**Background**

Surveyors, security staff and search teams often need a look inside a room before anyone walks in. They want a palm-sized ducted indoor drone with a camera that lives in a coat pocket, flies from a phone and can be caught in the hand. The maker is a small camera-drone workshop that sells through specialist dealers, who also do the repairs. It has no money for moulds, and one fitter builds every unit.

**Goals**

- Hover for 12 minutes on one charge.
- Fly at 1.5 m/s in still indoor air, and hold height when the user gives no command.
- Send a forward HD view to a phone over 2.4 GHz Wi-Fi.
- Weigh 90 g ready to fly.
- Measure no more than 105 mm across and 38 mm high, over everything.
- Let a dealer replace a cell, motor or propeller with hand tools and no soldering.
- Cost about 350 US dollars to build, at 200 a year.

**Constraints**

- Catching: 20 N between the middle of the top and the middle of the bottom must not bring moving parts into contact.
- Gripping: the rim takes a 50 N squeeze without breaking. No blade may pass within 15 mm of the outer edge, where fingers close.
- Fingers: a round-ended 12 mm probe pressed with 10 N at either face must not reach a blade.
- Stopping: one short press on the body stops the rotors even if the software has hung. A flat surface must not be able to work this control.
- Charging: 5 V through a Micro-USB B plug, which may be pushed home with 35 N.
- Environment: dry indoor air only.

## Design

**What 12 minutes weighs**

Energy sets the mass. My tally is 38 g of cells, 27 g of printed nylon, 9 g of motors and propellers, 7 g of servos, 9 g of boards, plugs and radio, and 5 g of small parts. That makes 95 g, plus about 1 g of wire, against the 90 g asked. I size the lift for 95 g, or 0.93 N.

Four 0.45 Ah cells at 3.7 V hold 6.7 Wh. I estimate 28 W in hover, so 12 minutes takes 5.6 Wh, or 84%. Two cells would save 19 g and cut hover power to about 20 W, but the same 84% would last only 8 minutes. Four it is, two in series and two in parallel.

**One duct, two rotors**

Four small rotors would steer without extra mechanism. With blades kept 15 mm inside a 105 mm outline, they share a 75 mm circle and can be only 31 mm each. With 14 mm motors their open area is about 2,400 mm². One 58 mm duct with the same motor in its middle has 2,490 mm², so four rotors double the motors and controllers for no more air.

A single rotor at the same speed would need both rotors' torque, 2 × 3.1 = 6.2 mN m. That exceeds the motor's 6 mN m peak, and something must still stop the body spinning. Two opposed rotors cancel each other's torque, and their difference gives yaw.

The propellers are bought 56 mm ones, leaving 1 mm at the tips. A 65 mm size would push the ring to about 104 mm and enlarge every printed part, when mass is already the tightest target.

The ring fills up along each diagonal. The duct wall ends at 29.85 mm radius, the cell takes 29.9 to 36.4, 0.8 mm is left for swelling, and the servo takes 37.2 to 43.4. The waist then comes out at 47.5 mm radius.

**Motors that face each other**

One motor hangs from the top hub and one stands on the bottom hub, with the propellers between. Hover needs 3.1 mN m at 26,000 rpm, against 3.5 mN m rated. The throttle stops at 4 A a motor, inside the controllers' 5 A peak, and should lift 1.3 N, 1.4 times the weight. The whole craft draws at most 7.5 A from the cells, or 3.75 A from each, and a cell's protection trips at 6 A. Direct drive needs no reducer, and each shaft runs in two 1.5 × 4 × 2 mm ball bearings. The motors are open, which dry air allows, and the jet cools them.

**Steering from inside a thin ring**

Vanes hung under the outlet are the obvious answer, but a 10 mm deep vane makes the craft 43 mm high, over the limit. Instead, four flat flaps swing level through a slot between the duct wall and the lower shell. Withdrawn, they leave the bore clear. At 19° they reach in as far as the bottom guard ring.

The hover jet runs at √(0.93 / (1.2 × 0.00249)) = 17.6 m/s, or about 185 Pa. Each flap covers 260 mm². At a drag coefficient of 1.2 it feels 0.058 N, and a pair on one side gives 2 × 0.058 × 16.3 = 1.9 mN m. I estimate about 1 mN m of upsetting moment for each m/s of flight, so 1.5 m/s ahead or sideways is covered and wind is not. On a diagonal one flap works alone and gives 0.058 × 23 = 1.3 mN m, short of the 1.5 needed. The flaps already reach the guard ring and have no room to grow, so the firmware must turn the craft to fly nose first.

Friction and air load ask for 3 mN m at the flap. Through the 7.5 mm tail and 3 mm horn, that is at most 1.2 mN m at a servo rated for 2.3. The horn turns 49°, which takes about 0.1 s.

**Hands, fingers and the two grilles**

Six curved spokes, 2.1 mm wide and 4 mm deep, carry the top hub. Treated as straight and held at both ends, a spoke sees 3.3 N × 12 mm / 3.3 mm³ = 12 MPa at the hub in a catch. The curve adds twist, so I expect about 25 MPa. The three lower struts are 2.9 mm wide and step up outside their ring to let the flaps pass.

The blades pass 3.5 mm apart. I estimate that a 20 N catch brings the hubs 1.2 mm closer, which leaves 2.3 mm.

A guard ring in each grille keeps fingers out. Seen along the duct, the open rings that they leave are at most 11.4 mm wide above and 10.8 mm below, so a 12 mm probe stops short of the blades.

The bottom ring is 1.5 mm wide and 4.6 mm deep. At 3.6 mm deep, a fingertip would bend it for good at 17 to 20 N, and a catching hand can press that hard. The extra millimetre raises its section modulus from 2.5 to 4.3 mm³, and so the limit to about 29 to 34 N. It adds 0.15 g and takes no air from the duct.

The top ring is still too light. It is 1.7 mm wide and 2 mm deep, with a section modulus of 0.67 mm³, and its longest span between spokes is 24 mm. Treated as straight and held at both ends, it sees 10 N × 24 mm / 8 / 0.67 mm³ = 45 MPa, about where PA12 yields. At 3.2 mm deep its modulus would be 1.7 mm³, and its limit about 25 N.

**Nylon without moulds**

The shells, band, carrier and button are laser-sintered PA12. At 200 a year with no mould budget, sintering also lets the carrier be one piece: duct wall, deck, board rails, lower grille and motor hub. The process asks for walls of 0.8 mm or more and 0.15 mm of play at laps. Shells and duct are 0.85 mm thick. The round parts are built flat or with the duct upright, so that they stay round.

Sheet parts are laser cut: acetal flaps, aluminium motor washers, polycarbonate badge and window, and foam pads. The flap links are bent stainless wire. Motors, servos, propellers, cells, camera and video module are bought.

**Boards, air and leads**

A ring-shaped flight board lies over the cells. Two speed controllers, the power board and the video module stand upright and plug into it. The power board is 1.6 mm thick because it takes the charging plug. Spanning its rails, it sees about 15 MPa at 35 N; a 0.8 mm board would see four times that. Webs behind it lead the push into the duct wall.

Height hold needs steady pressure, so the barometer sits in a sealed chamber with a pipe to the still air at the waist. The camera looks out through the waist band, and a film antenna lies inside it.

A push-button circuit of its own cuts the rotor supply after 0.2 s, whatever the firmware does. The button stands 0.4 mm proud in a finger dish, and its first 0.4 mm does nothing, so at the drawn sizes a flat face cannot work the switch.

The motor leads are bonded along a strut and a spoke. The motor, servo, cell and thermistor leads end in keyed plugs on the flight board, and no cable crosses a moving joint.

**Building and opening it**

The fitter screws the lower motor, propeller and servos to the carrier, turns it over, and fits horns, links and flaps in plain view. The carrier goes into the lower shell, followed by cells, upright boards, waist band and flight board. The upper motor is plugged in under the raised top, and four screws from below close the craft. They clamp the carrier between the shells and trap the band.

For service, those four screws free the top and four more free the flight board over the cells. The upper motor's screws lie under a badge that must be peeled off, and a new motor's leads must be bonded again.

**Check against the brief**

- 12 minutes: to be tested. The estimated 28 W just allows it, with no useful reserve.
- 1.5 m/s and height hold: to be tested. On a diagonal the flaps fall short by my sum, so the firmware must turn the craft to fly nose first.
- HD view over Wi-Fi: met by the chosen modules; picture and range to be tested.
- 90 g: missed, at about 96 g with wire. Cells 6 g lighter would bring it to about 90 g, still to be weighed, but hold only 5.6 Wh, and 84% of that at about 25 W lasts 11 minutes. Would the buyer rather have 96 g or the shorter flight?
- Size: met, at 95.2 mm front to back over camera bezel and button, and 33 mm high.
- Repair without soldering: met. The maker supplies spare cells and motors with their plugs fitted.
- 350 dollars: not costed. Sintering without tools, bought drives and plugged leads serve it, but prints, boards, bought parts and the fitter's hours must be added up before release.
- Catch: 2.3 mm should remain between blades; to be tested.
- Squeeze: I expect the rim to give 0.7 to 1.0 mm, and 1.4 mm beside the antenna. That does not show that it won't break: the stress at 50 N is still to be worked out, and the squeeze to be tested.
- Blades 15 mm from the edge: met, with about 17 mm at the flattest side, level with the upper blades.
- Probe: at rest no opening lets 12 mm through; the 10 N push is to be tested. I expect the bottom ring to take about 29 N from a fingertip before it bends for good, against the 20 N of a catch. The top ring would bend for good at about 10 N, so it must be made deeper before release; the model still has the light one.
- Stop control: provided by a separate circuit. The button's margins are tenths of a millimetre in printed parts, so a fingertip and a flat face are both to be tested on it.
- Charging: Micro-USB B fitted; the 35 N push is to be tested.
- Dry air: met. The body is not sealed, and boards and motors rely on moving air for cooling.

design.py (build123d, millimetres) builds the pieces and their assembly, and ends with product, the parts list, where each made piece names the folder of its shop programs. Its other words: bodies: what moves as one, the first standing still; joins: how the copies of a body hold; joints: a tree, each at 0 in the pose drawn; stops: copies that meet at the end of a range; loops: pins that close a linkage; followers: pushed along until they touch; cables: drawn only; order: each copy with the way it comes from, and how far; show: about six seconds of the product at work; yearly: how many are made in a year; spec: the ratings, loads, sizes and flows of such a product; drives: what moves each axis; balances: it walks, flies, swims or balances. Part 1 of 2:

FILE: design.py
"""A palm-sized coaxial ducted camera drone. Z runs up the duct, the camera looks along -Y."""

import functools
import math

from build123d import *


# Ring: the skin's section as (radius, height, depth of the six facets), from the underside to the crest
OUTER_R = 47.5
HEIGHT = 33
SKIN = [(37.2, 0, 0), (39.3, 0.2, 0.1), (42.5, 1.2, 0.3), (45.1, 3.6, 0.7), (46.6, 7.2, 1), (47.2, 11, 1), (47.2, 14.5, 1),
        (46.9, 17.8, 1), (45.9, 21, 1), (44.3, 24, 0.9), (42.2, 26.6, 0.7), (39.7, 28.6, 0.3), (37.5, 29.6, 0.1), (35, 30.1, 0)]
FACET = (0, 0.05, 0.65, 1, 0.65, 0.05)  # share of the depth at every 10 degrees; a facet lies at 30, 90, 150 ...
FACET_DEPTH = 1
WALL, SKIN_T = 1, 0.85  # band and ribs; shells and duct
BORE_R = 29
DUCT_R = BORE_R + SKIN_T
THROAT_Z, FLARE_END, FLARE_R = 25.9, (36.5, 30.5), 30  # the inlet's flare, which meets the skin in a crease
SEAM_Z = 25.2  # the inlet lip seats on the duct wall
THIN = 0.8  # least wall of the sintered nylon
PLAY = 0.15  # on each side of a lap or slot
LEAD_IN = 0.3
SEAM_GAP = 0.1  # lip and posts seat first, so the outer seams stay this far open
VENT_W, VENT_H, VENT_Z = 12, 0.9, 23.2  # over the rotors, whose suction draws cooling air out of the ring

# Waist band and camera bezel
WAIST_Z = 13.5
BAND_H = 5
BAND_Z0, BAND_Z1 = WAIST_Z - BAND_H / 2, WAIST_Z + BAND_H / 2
LAP = 1.2
LAP_R = OUTER_R - WALL - PLAY
BEZEL_D, BEZEL_NOSE_D = 15.4, 10.6
BEZEL_BACK, BEZEL_SHOULDER, BEZEL_FRONT = 43.4, 46.6, 48.5
WINDOW_D, WINDOW_T = 9, 0.8
WINDOW_AT = 47.5

# Top grille: three mirrored pairs of spokes, a guard ring and the motor hub
SPOKE_LINES = (30, 150, 270)
SPOKE = [(6.2, 3.8, 30.4), (16.6, 11.4, 29.5), (33, 12.6, 27.4)]  # along its pair's line, across it, height
SPOKE_W, SPOKE_H = 2.1, 4
SPOKE_TAPER = (1, 1, 1, 1, 1, 1, 1, 0.9, 0.45)  # share of the width at even steps from hub to lip
GUARD_R, GUARD_Z, GUARD_W, GUARD_H = 20.2, 30.8, 1.7, 2
HUB_D, HUB_H = 16, 4.7
BADGE_D, BADGE_T = 13.4, 0.8

# Bottom grille: three straight struts, a ring and the motor hub. Outside the ring the struts step up over the flaps
STRUT = [(5.5, 2.9, 0.1, 4.1), (8, 2.9, 0.1, 4.2), (17.6, 2.9, 0.1, 7.4), (18.5, 2.9, 2.5, 7.4), (25.5, 2.9, 2.5, 7.4), (29.5, 4.6, 2.5, 7.4)]  # radius, width, bottom, top
LOW_GUARD_R, LOW_GUARD_Z, LOW_GUARD_W, LOW_GUARD_H = 17.5, 2.5, 1.5, 4.6  # deep enough for the fingertips of a catching hand
LOW_HUB_D, LOW_HUB_H = 15, 3.9

# Motors: 1103 outrunners, three M1.4 holes on a 6.6 circle in the base, T-mount of two M2 holes 5 apart in the bell, sizes
MOTOR_H, BELL_D, BASE_D, BASE_T = 9, 14, 11, 1.6
MOUNT_D, MOUNT_H, MOUNT_HOLES = 7.6, 2, ((0, 2.5), (0, -2.5))
STATOR_D, STATOR_H, STATOR_Z, TUBE_D = 11, 3, 2.9, 5
SHAFT_D, STUD = 1.5, 3
BEARING_D, BEARING_H, BEARING_Z = 4, 2, (0.6, 4.2)
MOTOR_PCD, MOTOR_SCREW_D, MOTOR_SCREW_L, MOTOR_SCREW_HEAD = 6.6, 1.4, 3, 2.5
LOWER_MOTOR_Z, UPPER_MOTOR_Z = 2.3, 30  # the rotors pass 3.5 apart; a catch by the hubs with 20 N brings them 1.2 closer
HUB_FLOOR, PILOT_H, SHAFT_ROOM = 1.1, 1, 2.4
WASHER_D, WASHER_T = 10.6, 0.5
LOWER_LEAD_AT, UPPER_LEAD_AT = 5, 202  # the way the leads leave each motor, beside a strut or spoke
LEAD_LANE, LEAD_LANE_Z = -1.6, 25.7  # where the upper motor's leads cross the flight board
LEAD_NOTCH_AT, LEAD_NOTCH_W = 20, 4.6  # where the lower motor's leave the duct
LEAD_D, FINE_LEAD_D = 0.8, 0.4  # AWG 26 in FEP for motors and cells; servos and thermistor

# Propellers: rows of (radius, width in plan, rise across that width, thickness)
PROP_D, PROP_HUB_D, PROP_HUB_H, PROP_SEAT = 56, 8.8, 2.5, 1.15
PROP_SCREW_D, PROP_SCREW_L, PROP_SCREW_HOLE, PROP_BORE = 2, 4.5, 2.1, 1.55  # screwed to the T-mount
BLADE = [(3, 3.9, 1.7, 1.2), (5.5, 5.7, 3, 1), (8.5, 7.4, 3.6, 0.8), (13, 8.6, 3.7, 0.7), (18, 8.3, 3.3, 0.6), (23, 7.3, 2.3, 0.5), (28.5, 6.4, 1.6, 0.45)]
CAMBER, BLADE_EDGE = 0.06, 0.2  # camber as a share of the width; the outer blade has a pitch of 46 mm
UPPER_PROP_Z, LOWER_PROP_Z = UPPER_MOTOR_Z - MOTOR_H - PROP_SEAT, LOWER_MOTOR_Z + MOTOR_H + PROP_SEAT
UPPER_PROP_AT, LOWER_PROP_AT = 57, 63

# Each quadrant holds a cell, a servo and a flap. Its X points outward along a diagonal
QUADRANTS = (45, 135, 225, 315)
# A flap swings in as far as the guard ring and covers 260 mm2 at radius 23. In the hovering jet (185 Pa, drag coefficient 1.2 to 2)
# a pair gives 1.9 to 3.2 mN m, against a ram moment of about 1 mN m for each m/s of flight: enough for a walking pace indoors
FLAP_Z, FLAP_T, FLAP_GAP = 1.6, 0.6, 0.3
FLAP_REACH, FLAP_SWING = 40.5, 19
OUTLET_TOP, DUCT_Z = FLAP_Z - FLAP_GAP, FLAP_Z + FLAP_T + FLAP_GAP  # the slot between the lower shell's rim and the duct wall
PILLAR_AT, PILLAR_W = 28.5, 2  # midway between one flap's tip and the next one's hub
PIVOT_R, PIVOT_AT = 32, -58
PIN_D, PIN_L, PIN_HOLE, PIN_HEAD_D, PIN_HEAD_T, HINGE_PLAY = 1, 3, 1.05, 2.2, 0.3, 0.1
FLAP_HUB_D = 3.4
TAIL_L, TAIL_W, TAIL_AT = 7.5, 2.4, -36
STOP_D, STOP_ALONG = 1.6, 6
LINK_L, LINK_D, LINK_BEND, LINK_Z, LINK_HOLE, LINK_POINT = 31.5, 0.6, 0.7, 4.25, 0.65, 0.15
FLAP_LEG, HORN_LEG = 2.95, 1.65
HORN_L, HORN_Z, HORN_T, HORN_H, SPLINE_D, SPLINE_TEETH = 3, 2.8, 0.8, 1.8, 2, 10
SERVO_L, SERVO_W, SERVO_H = 13.6, 6.2, 14.5
SERVO_X, SERVO_OUT_Y = 40.3, -3.6
EAR_Y, EAR_Z, EAR_T = 8.5, 3.3, 0.8
# Cell 651744 at its largest, 46 long with the protection circuit; it has 0.8 to swell outward, 0.8 above, and 0.7 or more at its ends
CELL_L, CELL_H, CELL_T, CELL_X, CELL_FOOT = 46, 17, 6.5, 29.9, -19.7
CELL_SEAL, CELL_SEAL_T, CELL_SEAL_H = 5, 4.2, 13
TAPE_W, TAPE_L, TAPE_T, TAPE_Y = 5, 10, 0.5, 12
THERMISTOR, THERMISTOR_AT = (2, 3.5, 0.6), (CELL_X + CELL_T, -15.5, 17)  # on the second cell's outer face
POST_XY, POST_D, BOSS_D = (39, 14), 3.6, 5.2  # closing screws
SHELL_SCREW_D, SHELL_SCREW_L, SHELL_SCREW_Z, SHELL_PILOT = 1.6, 8, 3.6, 1.25

# Carrier: the deck over the flaps
DECK_Z, DECK_T, DECK_R = 4.9, 0.8, 43.2
DECK_TOP = DECK_Z + DECK_T
CELL_Z = DECK_TOP + TAPE_T + CELL_H / 2
SMALL_SCREW_D, SMALL_SCREW_L, SMALL_PILOT = 1.2, 4, 0.95
AIR_SLOT, AIR_SLOT_XY = (3, 7.6, 0.8), (34.2, 2.3)  # passes a motor's plug

# Boards. The bays between the cells each have X outward: speed controllers right and left, power behind, camera in front
BOARD_T, POWER_BOARD_T = 0.8, 1.6  # the power board takes the push of the charging plug
ESC_BAYS, POWER_BAY, CAMERA_BAY = (0, 180), 90, 270
RING_R0, RING_R1, RING_Z = 31.3, 40.6, 24
RING_TOP = RING_Z + BOARD_T
RING_POSTS = {**dict.fromkeys(ESC_BAYS, (36, -4.6)), POWER_BAY: (32.7, -7), CAMERA_BAY: (38, -6.2)}  # the last is beside the inertial sensor
RING_POST_D, RING_HOLE = 2.8, 1.5
CELL_NOTCH = (32.8, 20)  # corner of the flight board's notch for a cell's leads, in its quadrant
CARD_W, CARD_H, CARD_X, RAIL_TOP = 15, 17.8, 31.1, 19  # speed controllers and video module stand in rails
POWER_W, POWER_FACE = 17, 40.4
# Each upright board plugs into the flight board by a 2 mm header
CARD_PINS, PIN_SIDE, PIN_DRILL = (-5, -3, -1, 1, 3, 5), 0.5, 0.8
HEADER_UP, HEADER_T, HEADER_OFF, HEADER_TIP = 12.7, 1, 1.4, 17.2  # on the card: row of holes, body, pins off its face, their tips
CARD_SOCKET = (2, 12, 4.3)
ESC_NETS = ("VSW", "GND", "DSHOT", "PHA", "PHB", "PHC")
POWER_NETS = ("VAUX", "GND", "MID", "KEY", "GND", "TS")
VIDEO_NETS = ("VCAM", "GND", "GND", "GND", "TX", "RX")
SOCKET_X = {**dict.fromkeys((*ESC_BAYS, CAMERA_BAY), CARD_X + BOARD_T + HEADER_OFF), POWER_BAY: POWER_FACE - POWER_BOARD_T - HEADER_OFF}
# Every lead ends in a keyed plug that is pressed from above into a low socket on the flight board: length, width, height, ways, pitch
SERVO_SOCKET, THERMISTOR_SOCKET = (4.3, 5.4, 1.4, 3, 1.2), (4.3, 4.2, 1.4, 2, 1.2)  # JST ACH
CELL_SOCKET, MOTOR_SOCKET = (5, 5.2, 2, 2, 2.2), (5, 7.4, 2, 3, 2.2)
SOCKET_R, SERVO_SOCKET_AT, THERMISTOR_SOCKET_AT = 36, -5, 114
CELL_SOCKET_XY, MOTOR_SOCKET_XY = (33.5, 13.4), (36.8, 3)
# The barometer hangs under the flight board in a chamber of its own, which a pipe joins to the still air at the waist
PORT_BAY, PORT_X, PORT_D, PORT_W = 180, 37.5, 1.2, 2.8
PORT_Z = BAND_Z0 + PLAY + PORT_W / 2
GASKET, GASKET_HOLE, GASKET_T, GASKET_FITTED = (5.8, 6.3, 2), (2.8, 3.3, 0.5), 1.5, 1
LID_POCKET, LID_ROOM = (3.2, 3.7, 0.5), 0.5  # pocket in the gasket's seat, which keeps the barometer's vented lid free
USB_Y, LAMP_Y, BUTTON_Y = -3.1, 2.45, 5.6
USB_W, USB_H, USB_L = 7.5, 2.5, 4.9  # Micro-USB B receptacle, opening 6.9 x 1.85
SWITCH_BODY, SWITCH_H, SWITCH_TRAVEL, BUTTON_D, PIPE_D, PIPE_L = (2.8, 4.2, 1.4), 1.9, 0.25, 2.4, 1.5, 5
BUTTON_PLAY = 0.4  # idle stroke. The button stands only this far proud, so a flat face cannot work it, but a fingertip in its dish can
BUTTON_STROKE = BUTTON_PLAY + SWITCH_TRAVEL
DISH_X, DISH_R, DISH_DEPTH = 46.3, 6, 0.4
REAR_R = OUTER_R - FACET_DEPTH
REAR_FLAT = REAR_R - WALL - 0.1

# Camera and antenna
CAMERA_W, CAMERA_BACK, CAMERA_BODY, LENS_D, LENS_FRONT = 8, 38, 4, 7, 47.2
CAMERA_PAD_W, CAMERA_PAD_T, CAMERA_WALL = 6, 3, 36  # the pad is squeezed to 2
FLEX_UP, COAX_Y = 10.2, 5.2  # the video module's sockets
ANTENNA_AT, ANTENNA_R, ANTENNA_L, ANTENNA_H, ANTENNA_T = 296, 45.2, 16, 4.4, 0.2

ON_FLOOR = (Align.CENTER, Align.CENTER, Align.MIN)
HANGING = (Align.CENTER, Align.CENTER, Align.MAX)
FROM_X = (Align.MIN, Align.CENTER, Align.MIN)


def polar(radius, angle, z=0):
    return Vector(radius * math.cos(math.radians(angle)), radius * math.sin(math.radians(angle)), z)


def turned(point, angle, about=(0, 0, 0)):
    return Vector(about) + (Vector(point) - Vector(about)).rotate(Axis.Z, angle)


def around(angles, x=0, y=0, z=0):
    """The same place in each of the frames that are turned about the duct by these angles."""
    return [Rot(0, 0, a) * Pos(x, y, z) for a in angles]


def outward(bay, x, y=0, z=WAIST_Z):
    """An upright plane in a bay, whose normal points away from the duct."""
    return Plane(turned((x, y, z), bay), x_dir=polar(1, bay + 90), z_dir=polar(1, bay))


def crossing(centre, radius, other, reach):
    """The point at radius from centre and reach from other, left of the line from centre to other."""
    line = other - centre
    angle = math.acos((radius**2 + line.length**2 - reach**2) / (2 * radius * line.length))
    return centre + turned(line.normalized() * radius, math.degrees(angle))


def bearing_of(way):
    return math.degrees(math.atan2(way.Y, way.X))


# The four-bar of a flap, withdrawn
PIVOT = polar(PIVOT_R, PIVOT_AT)
TAIL = PIVOT + polar(TAIL_L, TAIL_AT)
SERVO_OUT = Vector(SERVO_X, SERVO_OUT_Y)
HORN_PIN = crossing(TAIL, LINK_L, SERVO_OUT, HORN_L)
HORN_AT = bearing_of(HORN_PIN - SERVO_OUT) % 360
FLAP_TIP = crossing(Vector(), BORE_R + PLAY, PIVOT, FLAP_REACH)
HORN_SWING = HORN_AT - bearing_of(crossing(turned(TAIL, FLAP_SWING, PIVOT), LINK_L, SERVO_OUT, HORN_L) - SERVO_OUT)
STOPS = [PIVOT + turned((STOP_ALONG, side * (TAIL_W + STOP_D + 0.04) / 2), TAIL_AT + swing) for side, swing in ((-1, 0), (1, FLAP_SWING))]
CELL_ENDS = dict(zip(QUADRANTS, (-1, 1, -1, 1)))  # each cell's sealed end faces a speed controller's bay

# The flight board's screws, and its sockets with their mouths at +X
RING_SCREWS = [turned(xy, bay) for bay, xy in RING_POSTS.items()]
SERVO_SOCKETS = around([q + SERVO_SOCKET_AT for q in QUADRANTS], SOCKET_R, 0, RING_TOP)
THERMISTOR_SOCKETS = around([THERMISTOR_SOCKET_AT], SOCKET_R, 0, RING_TOP)
CELL_SOCKETS = [Rot(0, 0, q) * Pos(CELL_SOCKET_XY[0], end * CELL_SOCKET_XY[1], RING_TOP) * Rot(0, 0, 90 * end) for q, end in CELL_ENDS.items()]
MOTOR_SOCKETS = around(ESC_BAYS, *MOTOR_SOCKET_XY, RING_TOP)


def plan(radius, depth=FACET_DEPTH):
    """The ring's outline at one height: a circle with six shallow facets."""
    points = [polar(radius - depth * FACET[k % 6], 10 * k) for k in range(37)]
    way = Vector(0, radius * math.radians(10))
    return Face(Wire(Edge.make_spline(points, [way, way], parameters=list(range(37)), scale=False)))


@functools.cache
def hull(inset=0):
    """The ring's skin as one solid with its middle filled; with inset, the room inside a wall of that thickness."""
    sections = []
    for k, (r, z, depth) in enumerate(SKIN):
        before, after = SKIN[max(k - 1, 0)], SKIN[min(k + 1, len(SKIN) - 1)]
        along = Vector(after[0] - before[0], after[1] - before[1]).normalized()
        sections.append(Pos(0, 0, z + inset * along.X) * plan(r - inset * along.Y, depth))
    with BuildPart() as body:
        loft(sections)
    return body.part


def inlet(drop=0):
    """The air in the bore and its flare; with drop, down to the inside of the lip."""
    with BuildPart() as air:
        with BuildSketch(Plane.XZ):
            with BuildLine():
                flare = RadiusArc((BORE_R, THROAT_Z - drop), (FLARE_END[0], FLARE_END[1] - drop), FLARE_R)
                Polyline(flare @ 1, (FLARE_END[0], HEIGHT), (0, HEIGHT), (0, 0), (BORE_R, 0), flare @ 0)
            make_face()
        revolve()
    return air.part


def lap(seam, way):
    """The tongue of a shell that stands inside the band, upward or downward from its seam; cut away at the socket, the antenna and the static port."""
    with BuildPart() as tongue:
        for radius, length in ((LAP_R, way * LAP), (LAP_R + 0.35, -way * LAP)):
            with BuildSketch(Plane.XY.offset(seam)):
                add(plan(radius))
                add(plan(LAP_R - THIN), mode=Mode.SUBTRACT)
                with Locations(around([POWER_BAY, ANTENNA_AT], LAP_R)):
                    Rectangle(8, ANTENNA_L + 2, mode=Mode.SUBTRACT)
            extrude(amount=length)
        with Locations(around([PORT_BAY], LAP_R, 0, BAND_Z0)):
            Box(8, PORT_W + 2 * PLAY, PORT_W + 2 * PLAY, align=ON_FLOOR, mode=Mode.SUBTRACT)
    return tongue.part


def spoke_line(side, drop=0):
    return Edge.make_three_point_arc(*[(u, side * v, z - drop) for u, v, z in SPOKE])


def spoke(side):
    path = spoke_line(side)
    with BuildPart() as bar:
        for k, share in enumerate(SPOKE_TAPER):
            t = k / (len(SPOKE_TAPER) - 1)
            with BuildSketch(Plane(path @ t, x_dir=(path % t).cross(Vector(0, 0, 1)), z_dir=path % t)):
                Ellipse(share * SPOKE_W / 2, SPOKE_H / 2)
        loft()
    return bar.part


def strut():
    with BuildPart() as bar:
        for radius, width, bottom, top in STRUT:
            with BuildSketch(outward(0, radius, 0, (bottom + top) / 2)):
                RectangleRounded(width, top - bottom, 0.5)
        loft(ruled=True)
    return bar.part


def motor_screw_places():
    return [polar(MOTOR_PCD / 2, a) for a in (60, 180, 300)]


def motor_seat():
    """What a hub gives up to its motor, in the motor's coordinates: pilot, notch for the leads, screw holes and a pocket for the washer"""
    with BuildPart() as room:
        Cylinder(BASE_D / 2 + PLAY, PILOT_H, align=ON_FLOOR)
        with Locations((0, 0, PILOT_H)):
            Cone(BASE_D / 2 + PLAY, BASE_D / 2 + PLAY + 1, 1, align=ON_FLOOR)
        with Locations((BASE_D / 2 - 0.5, 0, 0.3)):
            Box(3.5, 3 * LEAD_D + 0.2, 2, align=FROM_X)
        Cylinder(SHAFT_ROOM / 2, HUB_FLOOR, align=HANGING)
        with Locations(motor_screw_places()):
            Cylinder(MOTOR_SCREW_D / 2 + 0.1, HUB_FLOOR, align=HANGING)
        with Locations((0, 0, -HUB_FLOOR)):
            Cylinder(WASHER_D / 2 + PLAY, 3, align=HANGING)
    return room.part


MOTORS = [Pos(0, 0, LOWER_MOTOR_Z) * Rot(0, 0, LOWER_LEAD_AT), Pos(0, 0, UPPER_MOTOR_Z) * Rot(0, 0, UPPER_LEAD_AT) * Rot(180, 0, 0)]


def make_upper_shell():
    with BuildPart() as room:
        add(hull(SKIN_T))
        add(inlet(1.25 * SKIN_T), mode=Mode.SUBTRACT)
        Cylinder(DUCT_R + PLAY + THIN, HEIGHT, align=ON_FLOOR, mode=Mode.SUBTRACT)
    with BuildPart() as posts:
        with Locations(around(QUADRANTS, *POST_XY, DECK_TOP)):
            Cylinder(POST_D / 2, HEIGHT, align=ON_FLOOR)
            Cylinder(SHELL_PILOT / 2, SHELL_SCREW_L - 0.5, align=ON_FLOOR, mode=Mode.SUBTRACT)
            Cone(0.6 * SHELL_SCREW_D, SHELL_PILOT / 2, LEAD_IN, align=ON_FLOOR, mode=Mode.SUBTRACT)
        add(hull(SKIN_T / 2), mode=Mode.INTERSECT)
    with BuildPart() as shell:
        add(hull())
        split(bisect_by=Plane.XY.offset(BAND_Z1 + SEAM_GAP))
        add(inlet(), mode=Mode.SUBTRACT)
        # grille
        with Locations(around(SPOKE_LINES)):
            add(spoke(1))
            add(spoke(-1))
        with BuildSketch(Plane.XZ):
            with Locations((GUARD_R, GUARD_Z)):
                Ellipse(GUARD_W / 2, GUARD_H / 2)
        revolve()
        with BuildPart() as hub:
            with Locations((0, 0, HEIGHT)):
                Cylinder(HUB_D / 2, HUB_H, align=HANGING)
            fillet(hub.edges().sort_by(Axis.Z)[-1], 0.4)
        # hollow ring, with a skirt that centres the lip on the duct wall, and posts for the closing screws
        add(room.part, mode=Mode.SUBTRACT)
        Cylinder(DUCT_R + 1.5, SEAM_Z - 1, align=ON_FLOOR, mode=Mode.SUBTRACT)
        Cylinder(DUCT_R + PLAY, SEAM_Z, align=ON_FLOOR, mode=Mode.SUBTRACT)
        add(lap(BAND_Z1 + SEAM_GAP, -1))
        add(posts.part)
        with Locations(outward(CAMERA_BAY, BEZEL_BACK - 1.5)):
            Cylinder(BEZEL_D / 2 + PLAY, 8, align=ON_FLOOR, mode=Mode.SUBTRACT)
        # hub: recess for the badge, and the motor's seat
        with Locations((0, 0, HEIGHT)):
            Cylinder(BADGE_D / 2 + PLAY, BADGE_T, align=HANGING, mode=Mode.SUBTRACT)
        with Locations(MOTORS[1]):
            add(motor_seat(), mode=Mode.SUBTRACT)
        # the motor's leads are bonded under a spoke, and enter the ring by a notch in the skirt
        with Locations(around(ESC_BAYS[1:], BORE_R - 1, LEAD_LANE, LEAD_LANE_Z + LEAD_D / 2 + 0.1)):
            Box(3.2, 3 * LEAD_D + 0.6, 3, align=(Align.MIN, Align.CENTER, Align.MAX), mode=Mode.SUBTRACT)
    return shell.part


def make_lower_shell():
    """The cover under the flaps, whose inner rim is the duct's outlet"""
    with BuildPart() as room:
        add(hull(SKIN_T))
        Cylinder(DUCT_R, OUTLET_TOP, align=ON_FLOOR, mode=Mode.SUBTRACT)
        # pillars that back the rim against the duct wall, screw bosses, and a keeper under each servo horn
        with Locations(around([q + PILLAR_AT for q in QUADRANTS], BORE_R - 0.5)):
            Box(0.5 + THIN, PILLAR_W, DUCT_Z - SEAM_GAP, align=FROM_X, mode=Mode.SUBTRACT)
        with Locations(around(QUADRANTS)):
            with Locations(POST_XY):
                Cylinder(BOSS_D / 2, DECK_Z - LEAD_IN, align=ON_FLOOR, mode=Mode.SUBTRACT)
            with Locations((*POST_XY, DECK_Z)):
                Cone(BOSS_D / 2, BOSS_D / 2 - LEAD_IN, LEAD_IN, align=HANGING, mode=Mode.SUBTRACT)
            with Locations(SERVO_OUT):
                Cylinder(STOP_D / 2, HORN_Z - FLAP_GAP, align=ON_FLOOR, mode=Mode.SUBTRACT)
    with BuildPart() as shell:
        add(hull())
        split(bisect_by=Plane.XY.offset(BAND_Z0), keep=Keep.BOTTOM)
        add(room.part, mode=Mode.SUBTRACT)
        Cylinder(BORE_R, HEIGHT, align=ON_FLOOR, mode=Mode.SUBTRACT)
        add(lap(BAND_Z0, 1))
        with Locations(outward(CAMERA_BAY, BEZEL_BACK - 0.5)):
            Cylinder(BEZEL_D / 2 + PLAY, 8, align=ON_FLOOR, mode=Mode.SUBTRACT)
        with Locations(around(QUADRANTS, *POST_XY)):
            Cylinder(SHELL_SCREW_D / 2 + PLAY, DECK_Z, align=ON_FLOOR, mode=Mode.SUBTRACT)
            Cylinder(BOSS_D / 2 - 0.9, SHELL_SCREW_Z, align=ON_FLOOR, mode=Mode.SUBTRACT)
    return shell.part


def make_waist_band():
    with BuildPart() as band:
        with BuildSketch(Plane.XY.offset(BAND_Z0)):
            add(plan(OUTER_R))
        extrude(amount=BAND_H)
        chamfer(band.faces().filter_by(Plane.XY).edges(), 0.2)
        with BuildSketch(Plane.XY.offset(BAND_Z0)):
            add(plan(OUTER_R - WALL))
            with Locations(around([ANTENNA_AT], ANTENNA_R + 2)):
                Rectangle(4, ANTENNA_L + 1, mode=Mode.SUBTRACT)  # flat for the antenna
            with Locations(around([POWER_BAY], REAR_FLAT - 2)):
                Rectangle(4, POWER_W - 1)  # flat behind the socket and button
                with Locations((4, 0)):
                    Rectangle(4, POWER_W - 1, mode=Mode.SUBTRACT)
        extrude(amount=BAND_H, mode=Mode.SUBTRACT)
        with BuildPart() as bezel:
            with BuildSketch(Plane((0, 0, WAIST_Z), x_dir=(0, 0, -1), z_dir=(1, 0, 0))):
                with BuildLine():
                    side = Polyline((BEZEL_NOSE_D / 2, -BEZEL_FRONT), (0, -BEZEL_FRONT), (0, -BEZEL_BACK), (BEZEL_D / 2, -BEZEL_BACK), (BEZEL_D / 2, -BEZEL_SHOULDER))
                    RadiusArc(side @ 0, side @ 1, -3.5)
                make_face()
            revolve(axis=Axis((0, 0, WAIST_Z), (0, 1, 0)))
        with Locations(outward(CAMERA_BAY, BEZEL_BACK)):
            Cylinder(LENS_D / 2 + 0.1, 8, align=ON_FLOOR, mode=Mode.SUBTRACT)  # M7 lens barrel
            Cone(LENS_D / 2 + 0.4, LENS_D / 2 + 0.1, 0.3, align=ON_FLOOR, mode=Mode.SUBTRACT)
        with BuildSketch(outward(CAMERA_BAY, BEZEL_BACK)):
            Circle(BEZEL_D / 2 - THIN)
            Circle(LENS_D / 2 + 1.2, mode=Mode.SUBTRACT)
        extrude(amount=1.9, mode=Mode.SUBTRACT)  # the bezel is hollow, to lighten the nose
        with Locations(outward(CAMERA_BAY, WINDOW_AT)):
            Cylinder(WINDOW_D / 2 + 0.1, 2, align=ON_FLOOR, mode=Mode.SUBTRACT)
        # openings for the Micro-USB plug, the light pipe and the button
        with BuildSketch(outward(POWER_BAY, REAR_R - 2)):
            with Locations((USB_Y, 0)):
                RectangleRounded(USB_W + 0.3, USB_H + 0.3, 0.8)
            with Locations((LAMP_Y, 0)):
                Circle(PIPE_D / 2 + 0.05)
            with Locations((BUTTON_Y, 0)):
                Circle(BUTTON_D / 2 + 0.3)
        extrude(amount=3, mode=Mode.SUBTRACT)
        with Locations(outward(POWER_BAY, DISH_X + DISH_R - DISH_DEPTH, BUTTON_Y)):
            Sphere(DISH_R, mode=Mode.SUBTRACT)
        # notch for the static port
        with Locations(around([PORT_BAY], OUTER_R, 0, BAND_Z0)):
            Box(4, PORT_W + 2 * PLAY, PORT_W + 2 * PLAY, align=ON_FLOOR, mode=Mode.SUBTRACT)
    return band.part


def make_hub_badge():
    with BuildPart() as badge:
        Cylinder(BADGE_D / 2, BADGE_T, align=ON_FLOOR)
    return badge.part


def make_lens_window():
    with BuildPart() as window:
        Cylinder(WINDOW_D / 2, WINDOW_T, align=ON_FLOOR)
    return window.part


def make_motor_washer():
    """Spreads the clamp of a motor's three screws over the hub's warm nylon"""
    with BuildPart() as washer:
        with BuildSketch():
            Circle(WASHER_D / 2)
            Circle(SHAFT_ROOM / 2, mode=Mode.SUBTRACT)
            with Locations(motor_screw_places()):
                Circle(MOTOR_SCREW_D / 2 + 0.1, mode=Mode.SUBTRACT)
        extrude(amount=WASHER_T)
    return washer.part


def card_slot(width, thickness):
    """The room of an upright board in its rails, with a lead-in; the origin is the middle of the edge that it stands on."""
    with BuildPart() as room:
        Box(thickness + 2 * PLAY, width + 2 * PLAY, RAIL_TOP - DECK_TOP, align=ON_FLOOR)
        with BuildSketch(Plane.XY.offset(RAIL_TOP - DECK_TOP - 0.8)):
            Rectangle(thickness + 2 * PLAY, width + 2 * PLAY)
        extrude(amount=0.8, taper=-20)
    return room.part


def static_pipe():
    """Rises to a seat for the barometer's gasket, and runs out through the band; in its bay."""
    seat = RING_Z - GASKET_FITTED
    with BuildPart() as pipe:
        with Locations((PORT_X, 0, DECK_TOP)):
            Cylinder(PORT_W / 2, seat - DECK_TOP, align=ON_FLOOR)
        with BuildSketch(Plane.XY.offset(seat)):
            with Locations((PORT_X, 0)):
                RectangleRounded(*GASKET)
        extrude(amount=-LID_ROOM - THIN)
        with BuildSketch(Plane.XY.offset(seat)):
            with Locations((PORT_X, 0)):
                RectangleRounded(*LID_POCKET)
        extrude(amount=-LID_ROOM, mode=Mode.SUBTRACT)
        with BuildSketch(outward(0, PORT_X, 0, PORT_Z)):
            RectangleRounded(PORT_W + 0.1, PORT_W, 0.5)
        extrude(amount=OUTER_R - PORT_X - 0.1)
        with Locations((PORT_X, 0, PORT_Z - THIN)):
            Cylinder(PORT_D / 2, HEIGHT, align=ON_FLOOR, mode=Mode.SUBTRACT)
        with Locations(outward(0, PORT_X, 0, PORT_Z)):
            Cylinder(PORT_D / 2 - 0.05, OUTER_R, align=ON_FLOOR, mode=Mode.SUBTRACT)
    return pipe.part


def make_carrier():
    """The frame: duct wall and bottom grille, with a deck that carries cells and boards above and the flaps below"""
    small_bays = (*ESC_BAYS, CAMERA_BAY)
    with BuildPart() as frame:
        with BuildSketch(Plane.XY.offset(DECK_Z)):
            Circle(DECK_R)
            with Locations(around(QUADRANTS, SERVO_X + 1)):
                Rectangle(SERVO_W + 2 + 2 * PLAY, SERVO_L + 2 * PLAY, mode=Mode.SUBTRACT)
            # cooling air rises here along the speed controllers and the video module
            with Locations(around(ESC_BAYS, *AIR_SLOT_XY), around([CAMERA_BAY], CAMERA_WALL - WALL - AIR_SLOT[0] / 2, AIR_SLOT_XY[1])):
                RectangleRounded(*AIR_SLOT, mode=Mode.SUBTRACT)
        extrude(amount=DECK_T)
        with BuildPart() as duct:
            with Locations((0, 0, DUCT_Z)):
                Cylinder(DUCT_R, SEAM_Z - DUCT_Z, align=ON_FLOOR)
            chamfer(duct.edges().sort_by(Axis.Z)[-1], LEAD_IN)
        # servo bosses, and ribs that back each cell
        with Locations(around(QUADRANTS, z=DECK_TOP)):
            with Locations((SERVO_X, EAR_Y), (SERVO_X, -EAR_Y)):
                Cylinder(1.4, EAR_Z - DECK_T, align=ON_FLOOR)
        with BuildSketch(Plane.XY.offset(DECK_TOP)):
            with Locations(around(QUADRANTS)):
                with Locations([(CELL_X - PLAY - 2, side * TAPE_Y) for side in (1, -1)]):
                    SlotOverall(4, WALL)
        extrude(amount=CELL_Z - DECK_TOP)
        # slotted rails for the speed controllers and the video module
        with BuildSketch(Plane.XY.offset(DECK_TOP)):
            with Locations(around(small_bays)):
                with Locations([(CARD_X + BOARD_T / 2, side * (CARD_W / 2 + 0.1)) for side in (1, -1)]):
                    Rectangle(BOARD_T + 2 * (PLAY + THIN), 1.7)
                with Locations([(CARD_X - 1.6, side * (CARD_W / 2 + PLAY + THIN / 2)) for side in (1, -1)]):
                    Rectangle(2.4, THIN)
        extrude(amount=RAIL_TOP - DECK_TOP)
        with Locations(around(small_bays, CARD_X + BOARD_T / 2, 0, DECK_TOP)):
            add(card_slot(CARD_W, BOARD_T), mode=Mode.SUBTRACT)
        # the power board's rails: webs lead a push on plug or button into the duct wall, and noses a pull into the band
        rear, lip = Plane.XY.offset(DECK_TOP).rotated((0, 0, POWER_BAY)), POWER_W / 2 - 0.75
        with BuildSketch(rear):
            Polygon((POWER_FACE + WALL, lip), (POWER_FACE + WALL, lip + 1.7), (38.4, lip + 1.7), (35.1, 6.15), (BORE_R - 1, 6.15), (BORE_R - 1, 0), (33.3, 0), (33.3, 3.2), (37.85, lip), align=None)
            mirror(about=Plane.XZ)
        extrude(amount=RAIL_TOP - DECK_TOP)
        with Locations(around([POWER_BAY], POWER_FACE - POWER_BOARD_T / 2, 0, DECK_TOP)):
            add(card_slot(POWER_W, POWER_BOARD_T), mode=Mode.SUBTRACT)
        with BuildSketch(*[Plane.YZ.offset(side * (lip + WALL / 2)) for side in (1, -1)]):
            Polygon((POWER_FACE + 0.5, DECK_TOP), (DECK_R - 1, DECK_TOP), (44.6, BAND_Z0), (44.6, BAND_Z1), (POWER_FACE + 0.5, RAIL_TOP), align=None)
        extrude(amount=WALL / 2, both=True)
        # posts for the flight board
        with Locations([p + Vector(0, 0, RING_Z) for p in RING_SCREWS]):
            Cylinder(RING_POST_D / 2, RING_Z - DECK_TOP, align=HANGING)
            Cylinder(SMALL_PILOT / 2, SMALL_SCREW_L, align=HANGING, mode=Mode.SUBTRACT)
        # camera cradle
        with Locations(around([CAMERA_BAY], CAMERA_WALL - WALL, 0, DECK_TOP)):
            Box(WALL, CAMERA_W, WAIST_Z + CAMERA_W / 2 - DECK_TOP - 0.5, align=FROM_X)
            with Locations((0, CAMERA_W / 2 - THIN / 2), (0, THIN / 2 - CAMERA_W / 2)):
                Box(6, THIN, WAIST_Z - CAMERA_W / 2 - DECK_TOP - PLAY, align=FROM_X)
        with Locations(Rot(0, 0, PORT_BAY)):
            add(static_pipe())
        # under the deck: hinge bosses, the flaps' stops, and half collars that locate the lower shell
        with Locations(around(QUADRANTS, z=DECK_Z)):
            with Locations(PIVOT):
                Cylinder(2.3, DECK_Z - DUCT_Z, align=HANGING)
                Cylinder(1.4, DECK_Z - FLAP_Z - FLAP_T - HINGE_PLAY, align=HANGING)
            with Locations(STOPS):
                Cylinder(STOP_D / 2, DECK_Z - FLAP_Z + HINGE_PLAY, align=HANGING)
        with BuildSketch(Plane.XY.offset(DECK_Z)):
            with Locations(around(QUADRANTS, *POST_XY)):
                Circle(BOSS_D / 2 + PLAY + THIN)
                Circle(BOSS_D / 2 + PLAY, mode=Mode.SUBTRACT)
            Circle(Vector(POST_XY).length, mode=Mode.INTERSECT)
        extrude(amount=-THIN)
        with Locations(around(QUADRANTS, z=DECK_Z)):
            with Locations((SERVO_X, EAR_Y), (SERVO_X, -EAR_Y)):
                Cylinder(SMALL_PILOT / 2, EAR_Z, align=ON_FLOOR, mode=Mode.SUBTRACT)
            with Locations(POST_XY):
                Cylinder(SHELL_SCREW_D / 2 + PLAY, DECK_T, align=ON_FLOOR, mode=Mode.SUBTRACT)
        with Locations(around(QUADRANTS, PIVOT.X, PIVOT.Y, FLAP_Z - HINGE_PLAY)):
            Cylinder(PIN_HOLE / 2, PIN_L, align=ON_FLOOR, mode=Mode.SUBTRACT)  # the hinge pin is glued in, and bottoms here
        # bore, vents behind the speed controllers and the video module, and a notch for the lower motor's leads
        Cylinder(BORE_R, HEIGHT, align=ON_FLOOR, mode=Mode.SUBTRACT)
        with Locations(around(small_bays, BORE_R - 1.5, 0, VENT_Z)):
            Box(3, VENT_W, VENT_H, align=FROM_X, mode=Mode.SUBTRACT)
        with Locations(around([LEAD_NOTCH_AT], BORE_R - 1, 0, DUCT_Z)):
            Box(2, LEAD_NOTCH_W, DECK_Z - DUCT_Z, align=FROM_X, mode=Mode.SUBTRACT)
        # grille
        Cylinder(LOW_HUB_D / 2, LOW_HUB_H, align=ON_FLOOR)
        with Locations(around(SPOKE_LINES)):
            add(strut())
        with BuildSketch(Plane.XZ):
            with Locations((LOW_GUARD_R, LOW_GUARD_Z)):
                SlotOverall(LOW_GUARD_H, LOW_GUARD_W, rotation=90)
        revolve()
        with Locations(MOTORS[0]):
            add(motor_seat(), mode=Mode.SUBTRACT)
    return frame.part


def make_flap():
    """A sickle that swings level into the jet, where its outer edge still lies in the slot, with a tail for its link; the origin is its hinge"""
    heel, back = (turned(p, -FLAP_SWING, PIVOT) for p in (crossing(Vector(), DUCT_R + PLAY, PIVOT, FLAP_REACH), polar(DUCT_R + 0.35, PIVOT_AT + 50)))
    throat = polar(BORE_R + PLAY, PIVOT_AT + 9)
    with BuildSketch() as sickle:
        with BuildLine():
            RadiusArc(throat, FLAP_TIP, -BORE_R - PLAY)
            RadiusArc(FLAP_TIP, heel, FLAP_REACH)
            ThreePointArc(heel, back, polar(PIVOT_R + 1.3, PIVOT_AT))
            Polyline(polar(PIVOT_R + 1.3, PIVOT_AT), polar(PIVOT_R - 1.3, PIVOT_AT), throat)
        make_face()
        fillet(sickle.vertices().sort_by(Axis.Y)[-2:], 0.6)
    with BuildPart() as flap:
        with BuildSketch() as outline:
            with Locations(-PIVOT):
                add(sickle.sketch)
            Circle(FLAP_HUB_D / 2)
            with Locations(polar(TAIL_L / 2, TAIL_AT)):
                SlotCenterToCenter(TAIL_L, TAIL_W, TAIL_AT)
            fillet(outline.vertices().sort_by_distance((TAIL_W, 0, 0))[0], 0.8)  # root of the tail
            Circle(PIN_HOLE / 2, mode=Mode.SUBTRACT)
            with Locations(TAIL - PIVOT):
                Circle(LINK_HOLE / 2, mode=Mode.SUBTRACT)
        extrude(amount=FLAP_T)
    return flap.part


def make_flap_link():
    """Both legs are pointed. The deck above leaves too little room for either to lift out"""
    with BuildPart() as link:
        with BuildLine() as path:
            FilletPolyline((0, 0, -FLAP_LEG), (0, 0, 0), (LINK_L, 0, 0), (LINK_L, 0, -HORN_LEG), radius=LINK_BEND)
        with BuildSketch(Plane.XY.offset(-FLAP_LEG)):
            Circle(LINK_D / 2)
        sweep(path=path.line)
        chamfer(link.faces().filter_by(Plane.XY).edges(), LINK_POINT)
    return link.part


def make_power_button():
    """Its shoulder bears on the inside of the band, at z = 0"""
    with BuildPart() as button:
        Cylinder(BUTTON_D / 2, DISH_X + BUTTON_PLAY - REAR_FLAT, align=ON_FLOOR)
        fillet(button.edges().sort_by(Axis.Z)[-1], 0.3)
        Cylinder(BUTTON_D / 2 + 0.7, REAR_FLAT - POWER_FACE - SWITCH_H - BUTTON_PLAY, align=HANGING)
    return button.part


def make_light_pipe():
    with BuildPart() as pipe:
        Cylinder(PIPE_D / 2, PIPE_L, align=ON_FLOOR)
    return pipe.part


def make_cell_tape():
    with BuildPart() as tape:
        Box(TAPE_W, TAPE_L, TAPE_T, align=ON_FLOOR)
    return tape.part


def make_camera_pad():
    with BuildPart() as pad:
        Box(CAMERA_PAD_W, CAMERA_PAD_W, CAMERA_PAD_T, align=ON_FLOOR)
    return pad.part


def make_barometer_gasket():
    """Closed-cell foam, squeezed by a third"""
    with BuildPart() as gasket:
        with BuildSketch():
            RectangleRounded(*GASKET)
            RectangleRounded(*GASKET_HOLE, mode=Mode.SUBTRACT)
        extrude(amount=GASKET_T)
    return gasket.part


def socket_pins(bay):
    """Where the socket of that bay's upright board stands in the flight board."""
    return [turned((SOCKET_X[bay], y), bay) for y in CARD_PINS]


def make_flight_board():
    """A ring over the cells, notched for the closing posts and the cells' leads"""
    with BuildPart() as board:
        with BuildSketch():
            Circle(RING_R1)
            Circle(RING_R0, mode=Mode.SUBTRACT)
            with Locations(around(QUADRANTS, *POST_XY)):
                Circle(POST_D / 2 + 0.4, mode=Mode.SUBTRACT)
            with Locations([Rot(0, 0, q) * Pos(CELL_NOTCH[0] + 4, end * (CELL_NOTCH[1] + 4)) for q, end in CELL_ENDS.items()]):
                RectangleRounded(8, 8, 1, mode=Mode.SUBTRACT)
            with Locations(RING_SCREWS):
                Circle(RING_HOLE / 2, mode=Mode.SUBTRACT)
            with Locations([p for bay in SOCKET_X for p in socket_pins(bay)]):
                Circle(PIN_DRILL / 2, mode=Mode.SUBTRACT)
        extrude(amount=BOARD_T)
    return board.part


def card(width, thickness):
    """An upright board; the origin is the middle of the edge that it stands on"""
    with BuildPart() as board:
        with BuildSketch():
            RectangleRounded(width, CARD_H, 0.5, align=(Align.CENTER, Align.MIN))
            with Locations([(x, HEADER_UP) for x in CARD_PINS]):
                Circle(PIN_DRILL / 2, mode=Mode.SUBTRACT)
        extrude(amount=thickness)
    return board.part


def make_speed_controller_board():
    return card(CARD_W, BOARD_T)


def make_power_board():
    return card(POWER_W, POWER_BOARD_T)


# Bought parts


def blade_section(row, hand):
    """A cambered section whose leading edge, on the side of hand, is the higher one."""
    x, width, rise, thick = row
    y, z, land = hand * width / 2, rise / 2, BLADE_EDGE / 2
    with BuildSketch(Plane.YZ.offset(x), mode=Mode.PRIVATE) as section:
        with BuildLine():
            Spline((y, z + land), (0.2 * y, 0.2 * z + CAMBER * width + thick / 2), (-y, -z + land))
            Line((-y, -z + land), (-y, -z - land))
            Spline((-y, -z - land), (0.2 * y, 0.2 * z + CAMBER * width - thick / 2), (y, z - land))
            Line((y, z - land), (y, z + land))
        make_face()
    return section.sketch.face()


def propeller(hand):
    """hand 1 turns anticlockwise from above and stands on its motor; hand -1 turns clockwise and hangs under its own."""
    sections = [blade_section(row, hand) for row in BLADE]
    with BuildPart() as blade:
        loft(sections)
        Cylinder(PROP_D / 2, 10, mode=Mode.INTERSECT)
        Cylinder(PROP_HUB_D / 2 - 0.3, 10, mode=Mode.SUBTRACT)
    with BuildPart() as prop:
        with PolarLocations(0, 3):
            add(blade.part)
        with Locations(Plane((0, 0, -hand * PROP_SEAT), x_dir=(-1, 0, 0), z_dir=(0, 0, hand))):
            Cylinder(PROP_HUB_D / 2, PROP_HUB_H, align=ON_FLOOR)
            Cylinder(PROP_BORE / 2, PROP_HUB_H, align=ON_FLOOR, mode=Mode.SUBTRACT)
            with Locations(*MOUNT_HOLES):
                Cylinder(PROP_SCREW_HOLE / 2, PROP_HUB_H, align=ON_FLOOR, mode=Mode.SUBTRACT)
    return prop.part


def make_upper_propeller():
    return propeller(-1)


def make_lower_propeller():
    return propeller(1)


def make_motor_base():
    with BuildPart() as base:
        Cylinder(BASE_D / 2, BASE_T, align=ON_FLOOR)
        Cylinder(TUBE_D / 2, BEARING_Z[1] + BEARING_H, align=ON_FLOOR)
        Cylinder(BEARING_D / 2 - 0.3, MOTOR_H, align=ON_FLOOR, mode=Mode.SUBTRACT)
        Cylinder(BEARING_D / 2, BEARING_Z[0] + BEARING_H, align=ON_FLOOR, mode=Mode.SUBTRACT)
        with Locations((0, 0, BEARING_Z[1])):
            Cylinder(BEARING_D / 2, BEARING_H, align=ON_FLOOR, mode=Mode.SUBTRACT)
        with Locations(motor_screw_places()):
            Cylinder(MOTOR_SCREW_D / 2, BASE_T, align=ON_FLOOR, mode=Mode.SUBTRACT)
        with PolarLocations(BASE_D / 2 + 0.6, 2, 120, 240):
            Cylinder(2, BASE_T, align=ON_FLOOR, mode=Mode.SUBTRACT)  # cooling air
    return base.part


def make_motor_stator():
    with BuildPart() as stator:
        with BuildSketch(Plane.XY.offset(STATOR_Z)):
            Circle(STATOR_D / 2)
            Circle(STATOR_D / 2 - 0.5, mode=Mode.SUBTRACT)
            with PolarLocations(STATOR_D / 2, 9, 20):
                Rectangle(2, 0.8, mode=Mode.SUBTRACT)
            Circle(TUBE_D / 2 + 0.55)
            with PolarLocations(4, 9):
                Rectangle(2.4, 0.9)
            Circle(TUBE_D / 2, mode=Mode.SUBTRACT)
        extrude(amount=STATOR_H)
    return stator.part


def make_motor_winding():
    with BuildPart() as winding:
        with BuildSketch(*[outward(40 * k, 3.15, 0, STATOR_Z + STATOR_H / 2) for k in range(9)]):
            RectangleRounded(2.1, STATOR_H + 1.3, 0.7)
            Rectangle(0.9, STATOR_H, mode=Mode.SUBTRACT)
        extrude(amount=1.7)
        with Locations((0, 0, STATOR_Z - 0.65)):
            Torus(4, 0.3)  # the coils' connections
    return winding.part


def bearing_ring(inside, outside):
    with BuildPart() as ring:
        Cylinder(outside / 2, BEARING_H, align=ON_FLOOR)
        Cylinder(inside / 2, BEARING_H, align=ON_FLOOR, mode=Mode.SUBTRACT)
    return ring.part


def make_motor_bearing_outer():
    return bearing_ring(2.6, BEARING_D)


def make_motor_bearing_inner():
    return bearing_ring(SHAFT_D, 2.54)


def make_motor_bell():
    with BuildPart() as bell:
        with BuildSketch(Plane.XZ):
            rim, shaft = BELL_D / 2, SHAFT_D / 2
            Polygon((0, 0.1), (shaft, 0.1), (shaft, BEARING_Z[1] + BEARING_H), (1.2, BEARING_Z[1] + BEARING_H), (1.2, 7), (rim - 0.45, 7), (rim - 0.45, 2.3),
                    (rim, 2.3), (rim, 7.2), (rim - 0.6, 7.7), (MOUNT_D / 2, 7.7), (MOUNT_D / 2, MOTOR_H), (shaft, MOTOR_H), (shaft, MOTOR_H + STUD - 0.2),
                    (shaft - 0.2, MOTOR_H + STUD), (0, MOTOR_H + STUD), align=None)
        revolve()
        with BuildSketch(Plane.XY.offset(6.9)):
            with PolarLocations(5.1, 6):
                RectangleRounded(1.8, 3, 0.7)
        extrude(amount=1, mode=Mode.SUBTRACT)
        with Locations([(*xy, MOTOR_H) for xy in MOUNT_HOLES]):
            Cylinder(PROP_SCREW_D / 2, MOUNT_H, align=HANGING, mode=Mode.SUBTRACT)
    return bell.part


def make_motor_magnets():
    with BuildPart() as magnets:
        with BuildSketch(Plane.XY.offset(STATOR_Z - 0.2)):
            Circle(BELL_D / 2 - 0.45)
            Circle(STATOR_D / 2 + 0.2, mode=Mode.SUBTRACT)
            with PolarLocations(STATOR_D / 2 + 0.3, 12):
                Rectangle(1, 0.6, mode=Mode.SUBTRACT)  # between the twelve poles
        extrude(amount=STATOR_H + 0.4)
    return magnets.part


def make_motor_clip():
    with BuildPart() as clip:
        with BuildSketch(Plane.XY.offset(BEARING_Z[0])):
            Circle(1.2)
            Circle(SHAFT_D / 2, mode=Mode.SUBTRACT)
            with Locations((1, 0)):
                Rectangle(1, 0.6, mode=Mode.SUBTRACT)
        extrude(amount=-0.3)
    return clip.part


def screw(d, length, head_d, head_h, point):
    with BuildPart() as body:
        Cylinder(head_d / 2, head_h, align=ON_FLOOR)
        fillet(body.edges().sort_by(Axis.Z)[-1], head_h / 2)
        Cylinder(d / 2, length - point, align=HANGING)
        with Locations((0, 0, -length)):
            Cone(d / 2 - min(point, 0.4 * d), d / 2, point, align=ON_FLOOR)
        with Locations((0, 0, head_h)):
            Box(0.55 * head_d, 0.2 * d, 0.6 * head_h, align=HANGING, mode=Mode.SUBTRACT)
            Box(0.2 * d, 0.55 * head_d, 0.6 * head_h, align=HANGING, mode=Mode.SUBTRACT)
    return body.part


def make_motor_screw():
    return screw(MOTOR_SCREW_D, MOTOR_SCREW_L, MOTOR_SCREW_HEAD, 0.5, 0.15)


def make_propeller_screw():
    return screw(PROP_SCREW_D, PROP_SCREW_L, 3, 0.6, 0.2)


def make_shell_screw():
    return screw(SHELL_SCREW_D, SHELL_SCREW_L, 3, 1.3, 1.3)


def make_small_screw():
    return screw(SMALL_SCREW_D, SMALL_SCREW_L, 2.3, 1, 1)

def make_hinge_pin():
    """The head lies under z = 0."""
    with BuildPart() as pin:
        Cylinder(PIN_D / 2, PIN_L, align=ON_FLOOR)
        chamfer(pin.edges().sort_by(Axis.Z)[-1], 0.2)
        Cylinder(PIN_HEAD_D / 2, PIN_HEAD_T, align=HANGING)
    return pin.part


def spline_points(grip=0):
    return [polar((SPLINE_D - grip) / 2 - 0.15 * (k % 2), 180 * k / SPLINE_TEETH) for k in range(2 * SPLINE_TEETH)]


def make_servo_case():
    """The gear cover lies on z = 0, and the output points down."""
    with BuildPart() as case:
        with BuildSketch():
            RectangleRounded(SERVO_W, SERVO_L, 0.6)
        extrude(amount=SERVO_H)
        with BuildSketch(Plane.XY.offset(EAR_Z)):
            RectangleRounded(4.5, 2 * EAR_Y + 3, 1)
            with Locations((0, EAR_Y), (0, -EAR_Y)):
                Circle(SMALL_SCREW_D / 2 + 0.1, mode=Mode.SUBTRACT)
        extrude(amount=EAR_T)
        with Locations((0, SERVO_OUT_Y)):
            Cylinder(SPLINE_D / 2 + 0.03, 3, align=ON_FLOOR, mode=Mode.SUBTRACT)
    return case.part


def make_servo_output():
    with BuildPart() as output:
        Cylinder(SPLINE_D / 2, 2.95, align=ON_FLOOR)
        with BuildSketch():
            Polygon(spline_points(), align=None)
        extrude(amount=HORN_Z + 0.6 - DECK_Z)
    return output.part


def make_servo_horn():
    with BuildPart() as horn:
        with BuildSketch():
            with Locations((HORN_L / 2, 0)):
                SlotCenterToCenter(HORN_L, 2.2)
            with Locations((HORN_L, 0)):
                Circle(LINK_HOLE / 2, mode=Mode.SUBTRACT)
        extrude(amount=HORN_T)
        Cylinder(1.6, HORN_H, align=ON_FLOOR)
        with BuildSketch(Plane.XY.offset(0.6)):
            Polygon(spline_points(0.02), align=None)
        extrude(amount=HORN_H, mode=Mode.SUBTRACT)
    return horn.part


def make_battery_cell():
    """The origin is the middle of its foot; the protection circuit is taped in at +Y."""
    with BuildPart() as cell:
        Box(CELL_T, CELL_L - CELL_SEAL, CELL_H, align=(Align.CENTER, Align.MIN, Align.CENTER))
        fillet(cell.edges(), 1)
        Box(CELL_SEAL_T, CELL_L, CELL_SEAL_H, align=(Align.CENTER, Align.MIN, Align.CENTER))
    return cell.part


def make_cell_thermistor():
    with BuildPart() as film:
        Box(*THERMISTOR, align=ON_FLOOR)
    return film.part


def make_camera():
    with BuildPart() as camera:
        Box(CAMERA_W, CAMERA_W, CAMERA_BODY, align=ON_FLOOR)
        chamfer(camera.edges().filter_by(Axis.Z), 0.5)
        Cylinder(LENS_D / 2, LENS_FRONT - CAMERA_BACK, align=ON_FLOOR)
        with Locations((0, 0, LENS_FRONT - CAMERA_BACK)):
            Cone(1.4, 2.8, 0.8, align=HANGING, mode=Mode.SUBTRACT)
            with Locations((0, 0, -2.2)):
                Sphere(2)
    return camera.part


def make_video_module():
    with BuildPart() as module:
        add(card(CARD_W, BOARD_T))
        with Locations((0, 0, BOARD_T)):
            with Locations((-1.5, 4.7)):
                Box(9.5, 8, 1.8, align=ON_FLOOR)  # shield over the encoder and radio
            with Locations((0, FLEX_UP)):
                Box(9, 2, 1.2, align=ON_FLOOR)  # socket for the camera's flex
            with Locations((COAX_Y, WAIST_Z - DECK_TOP)):
                Cylinder(1, 1.6, align=ON_FLOOR)  # antenna socket
    return module.part


def make_antenna():
    with BuildPart() as film:
        Box(ANTENNA_L, ANTENNA_H, ANTENNA_T, align=ON_FLOOR)
    return film.part


def plug(size, grip=0.04):
    """In the coordinates of its socket. A rib at one side keys it, and it is wider than the socket by grip."""
    length, width, height = size[:3]
    with BuildPart() as body:
        with BuildSketch(Plane.XY.offset(0.3)):
            with Locations((0.4, 0)):
                Rectangle(length - 0.8, width - 1.2 + grip)
            with Locations((0, 0.15)):
                Rectangle(0.8, width - 0.9)
        extrude(amount=height - 0.3)
    return body.part


def socket(size):
    """It stands on z = 0, open above and at +X, where the leads leave."""
    with BuildPart() as body:
        Box(*size[:3], align=ON_FLOOR)
        add(plug(size, 0), mode=Mode.SUBTRACT)
    return body.part


def make_servo_socket():
    return socket(SERVO_SOCKET)


def make_servo_plug():
    return plug(SERVO_SOCKET)


def make_thermistor_socket():
    return socket(THERMISTOR_SOCKET)


def make_thermistor_plug():
    return plug(THERMISTOR_SOCKET)


def make_cell_socket():
    return socket(CELL_SOCKET)


def make_cell_plug():
    return plug(CELL_SOCKET)


def make_motor_socket():
    return socket(MOTOR_SOCKET)


def make_motor_plug():
    return plug(MOTOR_SOCKET)


def make_card_header():
    """In the coordinates of its card, whose face is z = 0."""
    with BuildPart() as header:
        with Locations((0, HEADER_UP)):
            Box(CARD_SOCKET[1], CARD_SOCKET[0], HEADER_T, align=ON_FLOOR)
        with Locations([(x, HEADER_UP, HEADER_OFF + PIN_SIDE / 2) for x in CARD_PINS]):
            Box(PIN_SIDE, PIN_SIDE, HEADER_OFF + PIN_SIDE / 2 + BOARD_T + 0.4, align=HANGING)
            Box(PIN_SIDE, HEADER_TIP - HEADER_UP, PIN_SIDE, align=(Align.CENTER, Align.MIN, Align.MAX))
    return header.part


def make_card_socket():
    """It hangs from z = 0, with a funnel to each contact."""
    with BuildPart() as body:
        Box(*CARD_SOCKET, align=HANGING)
        with Locations([(0, y) for y in CARD_PINS]):
            Cylinder(PIN_SIDE / 2, BOARD_T + 0.3, align=ON_FLOOR)
        with Locations([(0, y, -CARD_SOCKET[2]) for y in CARD_PINS]):
            Box(PIN_SIDE - 0.02, PIN_SIDE - 0.02, CARD_SOCKET[2] - 0.5, align=ON_FLOOR, mode=Mode.SUBTRACT)
            Cone(0.75, PIN_SIDE / 2 - 0.05, 0.5, align=ON_FLOOR, mode=Mode.SUBTRACT)
    return body.part


def make_usb_socket():
    with BuildPart() as body:
        with BuildSketch():
            RectangleRounded(USB_W, USB_H, 0.7)
        extrude(amount=USB_L)
        with BuildSketch(Plane.XY.offset(USB_L)):
            Polygon((-3.45, 0.92), (-3.45, -0.2), (-2.7, -0.93), (2.7, -0.93), (3.45, -0.2), (3.45, 0.92), align=None)
            with Locations((0, 0.35)):
                Rectangle(5, 0.6, mode=Mode.SUBTRACT)
        extrude(amount=-3.5, mode=Mode.SUBTRACT)
    return body.part


def make_power_switch():
    with BuildPart() as body:
        Box(*SWITCH_BODY, align=ON_FLOOR)
        with Locations((0, 0, 0.4)):
            Cylinder(0.78, SWITCH_H, align=ON_FLOOR, mode=Mode.SUBTRACT)
    return body.part


def make_switch_plunger():
    with BuildPart() as plunger:
        with Locations((0, 0, SWITCH_H)):
            Cylinder(0.75, SWITCH_H - 0.4 - SWITCH_TRAVEL, align=HANGING)
    return plunger.part


# Places
ROTORS = [Pos(0, 0, LOWER_MOTOR_Z) * Rot(0, 0, LOWER_PROP_AT), Pos(0, 0, UPPER_MOTOR_Z) * Rot(0, 0, UPPER_PROP_AT) * Rot(180, 0, 0)]
BEARINGS = [motor * Pos(0, 0, z) for motor in MOTORS for z in BEARING_Z]
WASHERS = [motor * Pos(0, 0, -HUB_FLOOR - WASHER_T) for motor in MOTORS]
HORNS = [at * Rot(0, 0, HORN_AT) for at in around(QUADRANTS, SERVO_X, SERVO_OUT_Y)]
CELLS = [Rot(0, 0, q) * Pos(CELL_X + CELL_T / 2, end * CELL_FOOT, CELL_Z) * Rot(90 - 90 * end, 0, 0) for q, end in CELL_ENDS.items()]
CARDS = [outward(bay, CARD_X, 0, DECK_TOP).location for bay in (*ESC_BAYS, CAMERA_BAY)]
POWER_CARD = outward(POWER_BAY, POWER_FACE - POWER_BOARD_T, 0, DECK_TOP).location
HEADERS = [*[at * Pos(0, 0, BOARD_T) for at in CARDS], POWER_CARD * Rot(0, 180, 0)]
SMALL_SCREWS = [*[Rot(0, 0, q) * Pos(SERVO_X, side * EAR_Y, DECK_Z + EAR_Z + EAR_T) for q in QUADRANTS for side in (1, -1)], *[Pos(p.X, p.Y, RING_TOP) for p in RING_SCREWS]]

if __name__ == "__main__":
    motor_base, stator, winding, bell, magnets, clip = make_motor_base(), make_motor_stator(), make_motor_winding(), make_motor_bell(), make_motor_magnets(), make_motor_clip()
    bearing_outer, bearing_inner, washer, motor_screw, propeller_screw = make_motor_bearing_outer(), make_motor_bearing_inner(), make_motor_washer(), make_motor_screw(), make_propeller_screw()
    flap, link, pin, servo_case, servo_output, horn = make_flap(), make_flap_link(), make_hinge_pin(), make_servo_case(), make_servo_output(), make_servo_horn()
    cell, tape, controller, shell_screw, small_screw = make_battery_cell(), make_cell_tape(), make_speed_controller_board(), make_shell_screw(), make_small_screw()
    servo_socket, servo_plug, motor_socket, motor_plug = make_servo_socket(), make_servo_plug(), make_motor_socket(), make_motor_plug()
    cell_socket, cell_plug, card_header, card_socket = make_cell_socket(), make_cell_plug(), make_card_header(), make_card_socket()
    assembly = Compound(children=[
        Location() * make_lower_shell(),  # Lower shell-1
        Location() * make_upper_shell(),  # Upper shell-1
        Location() * make_waist_band(),  # Waist band-1
        Location() * make_carrier(),  # Carrier-1
        Pos(0, 0, HEIGHT - BADGE_T) * make_hub_badge(),  # Hub badge-1
        Pos(0, 0, UPPER_PROP_Z) * Rot(0, 0, UPPER_PROP_AT) * make_upper_propeller(),  # Upper propeller-1
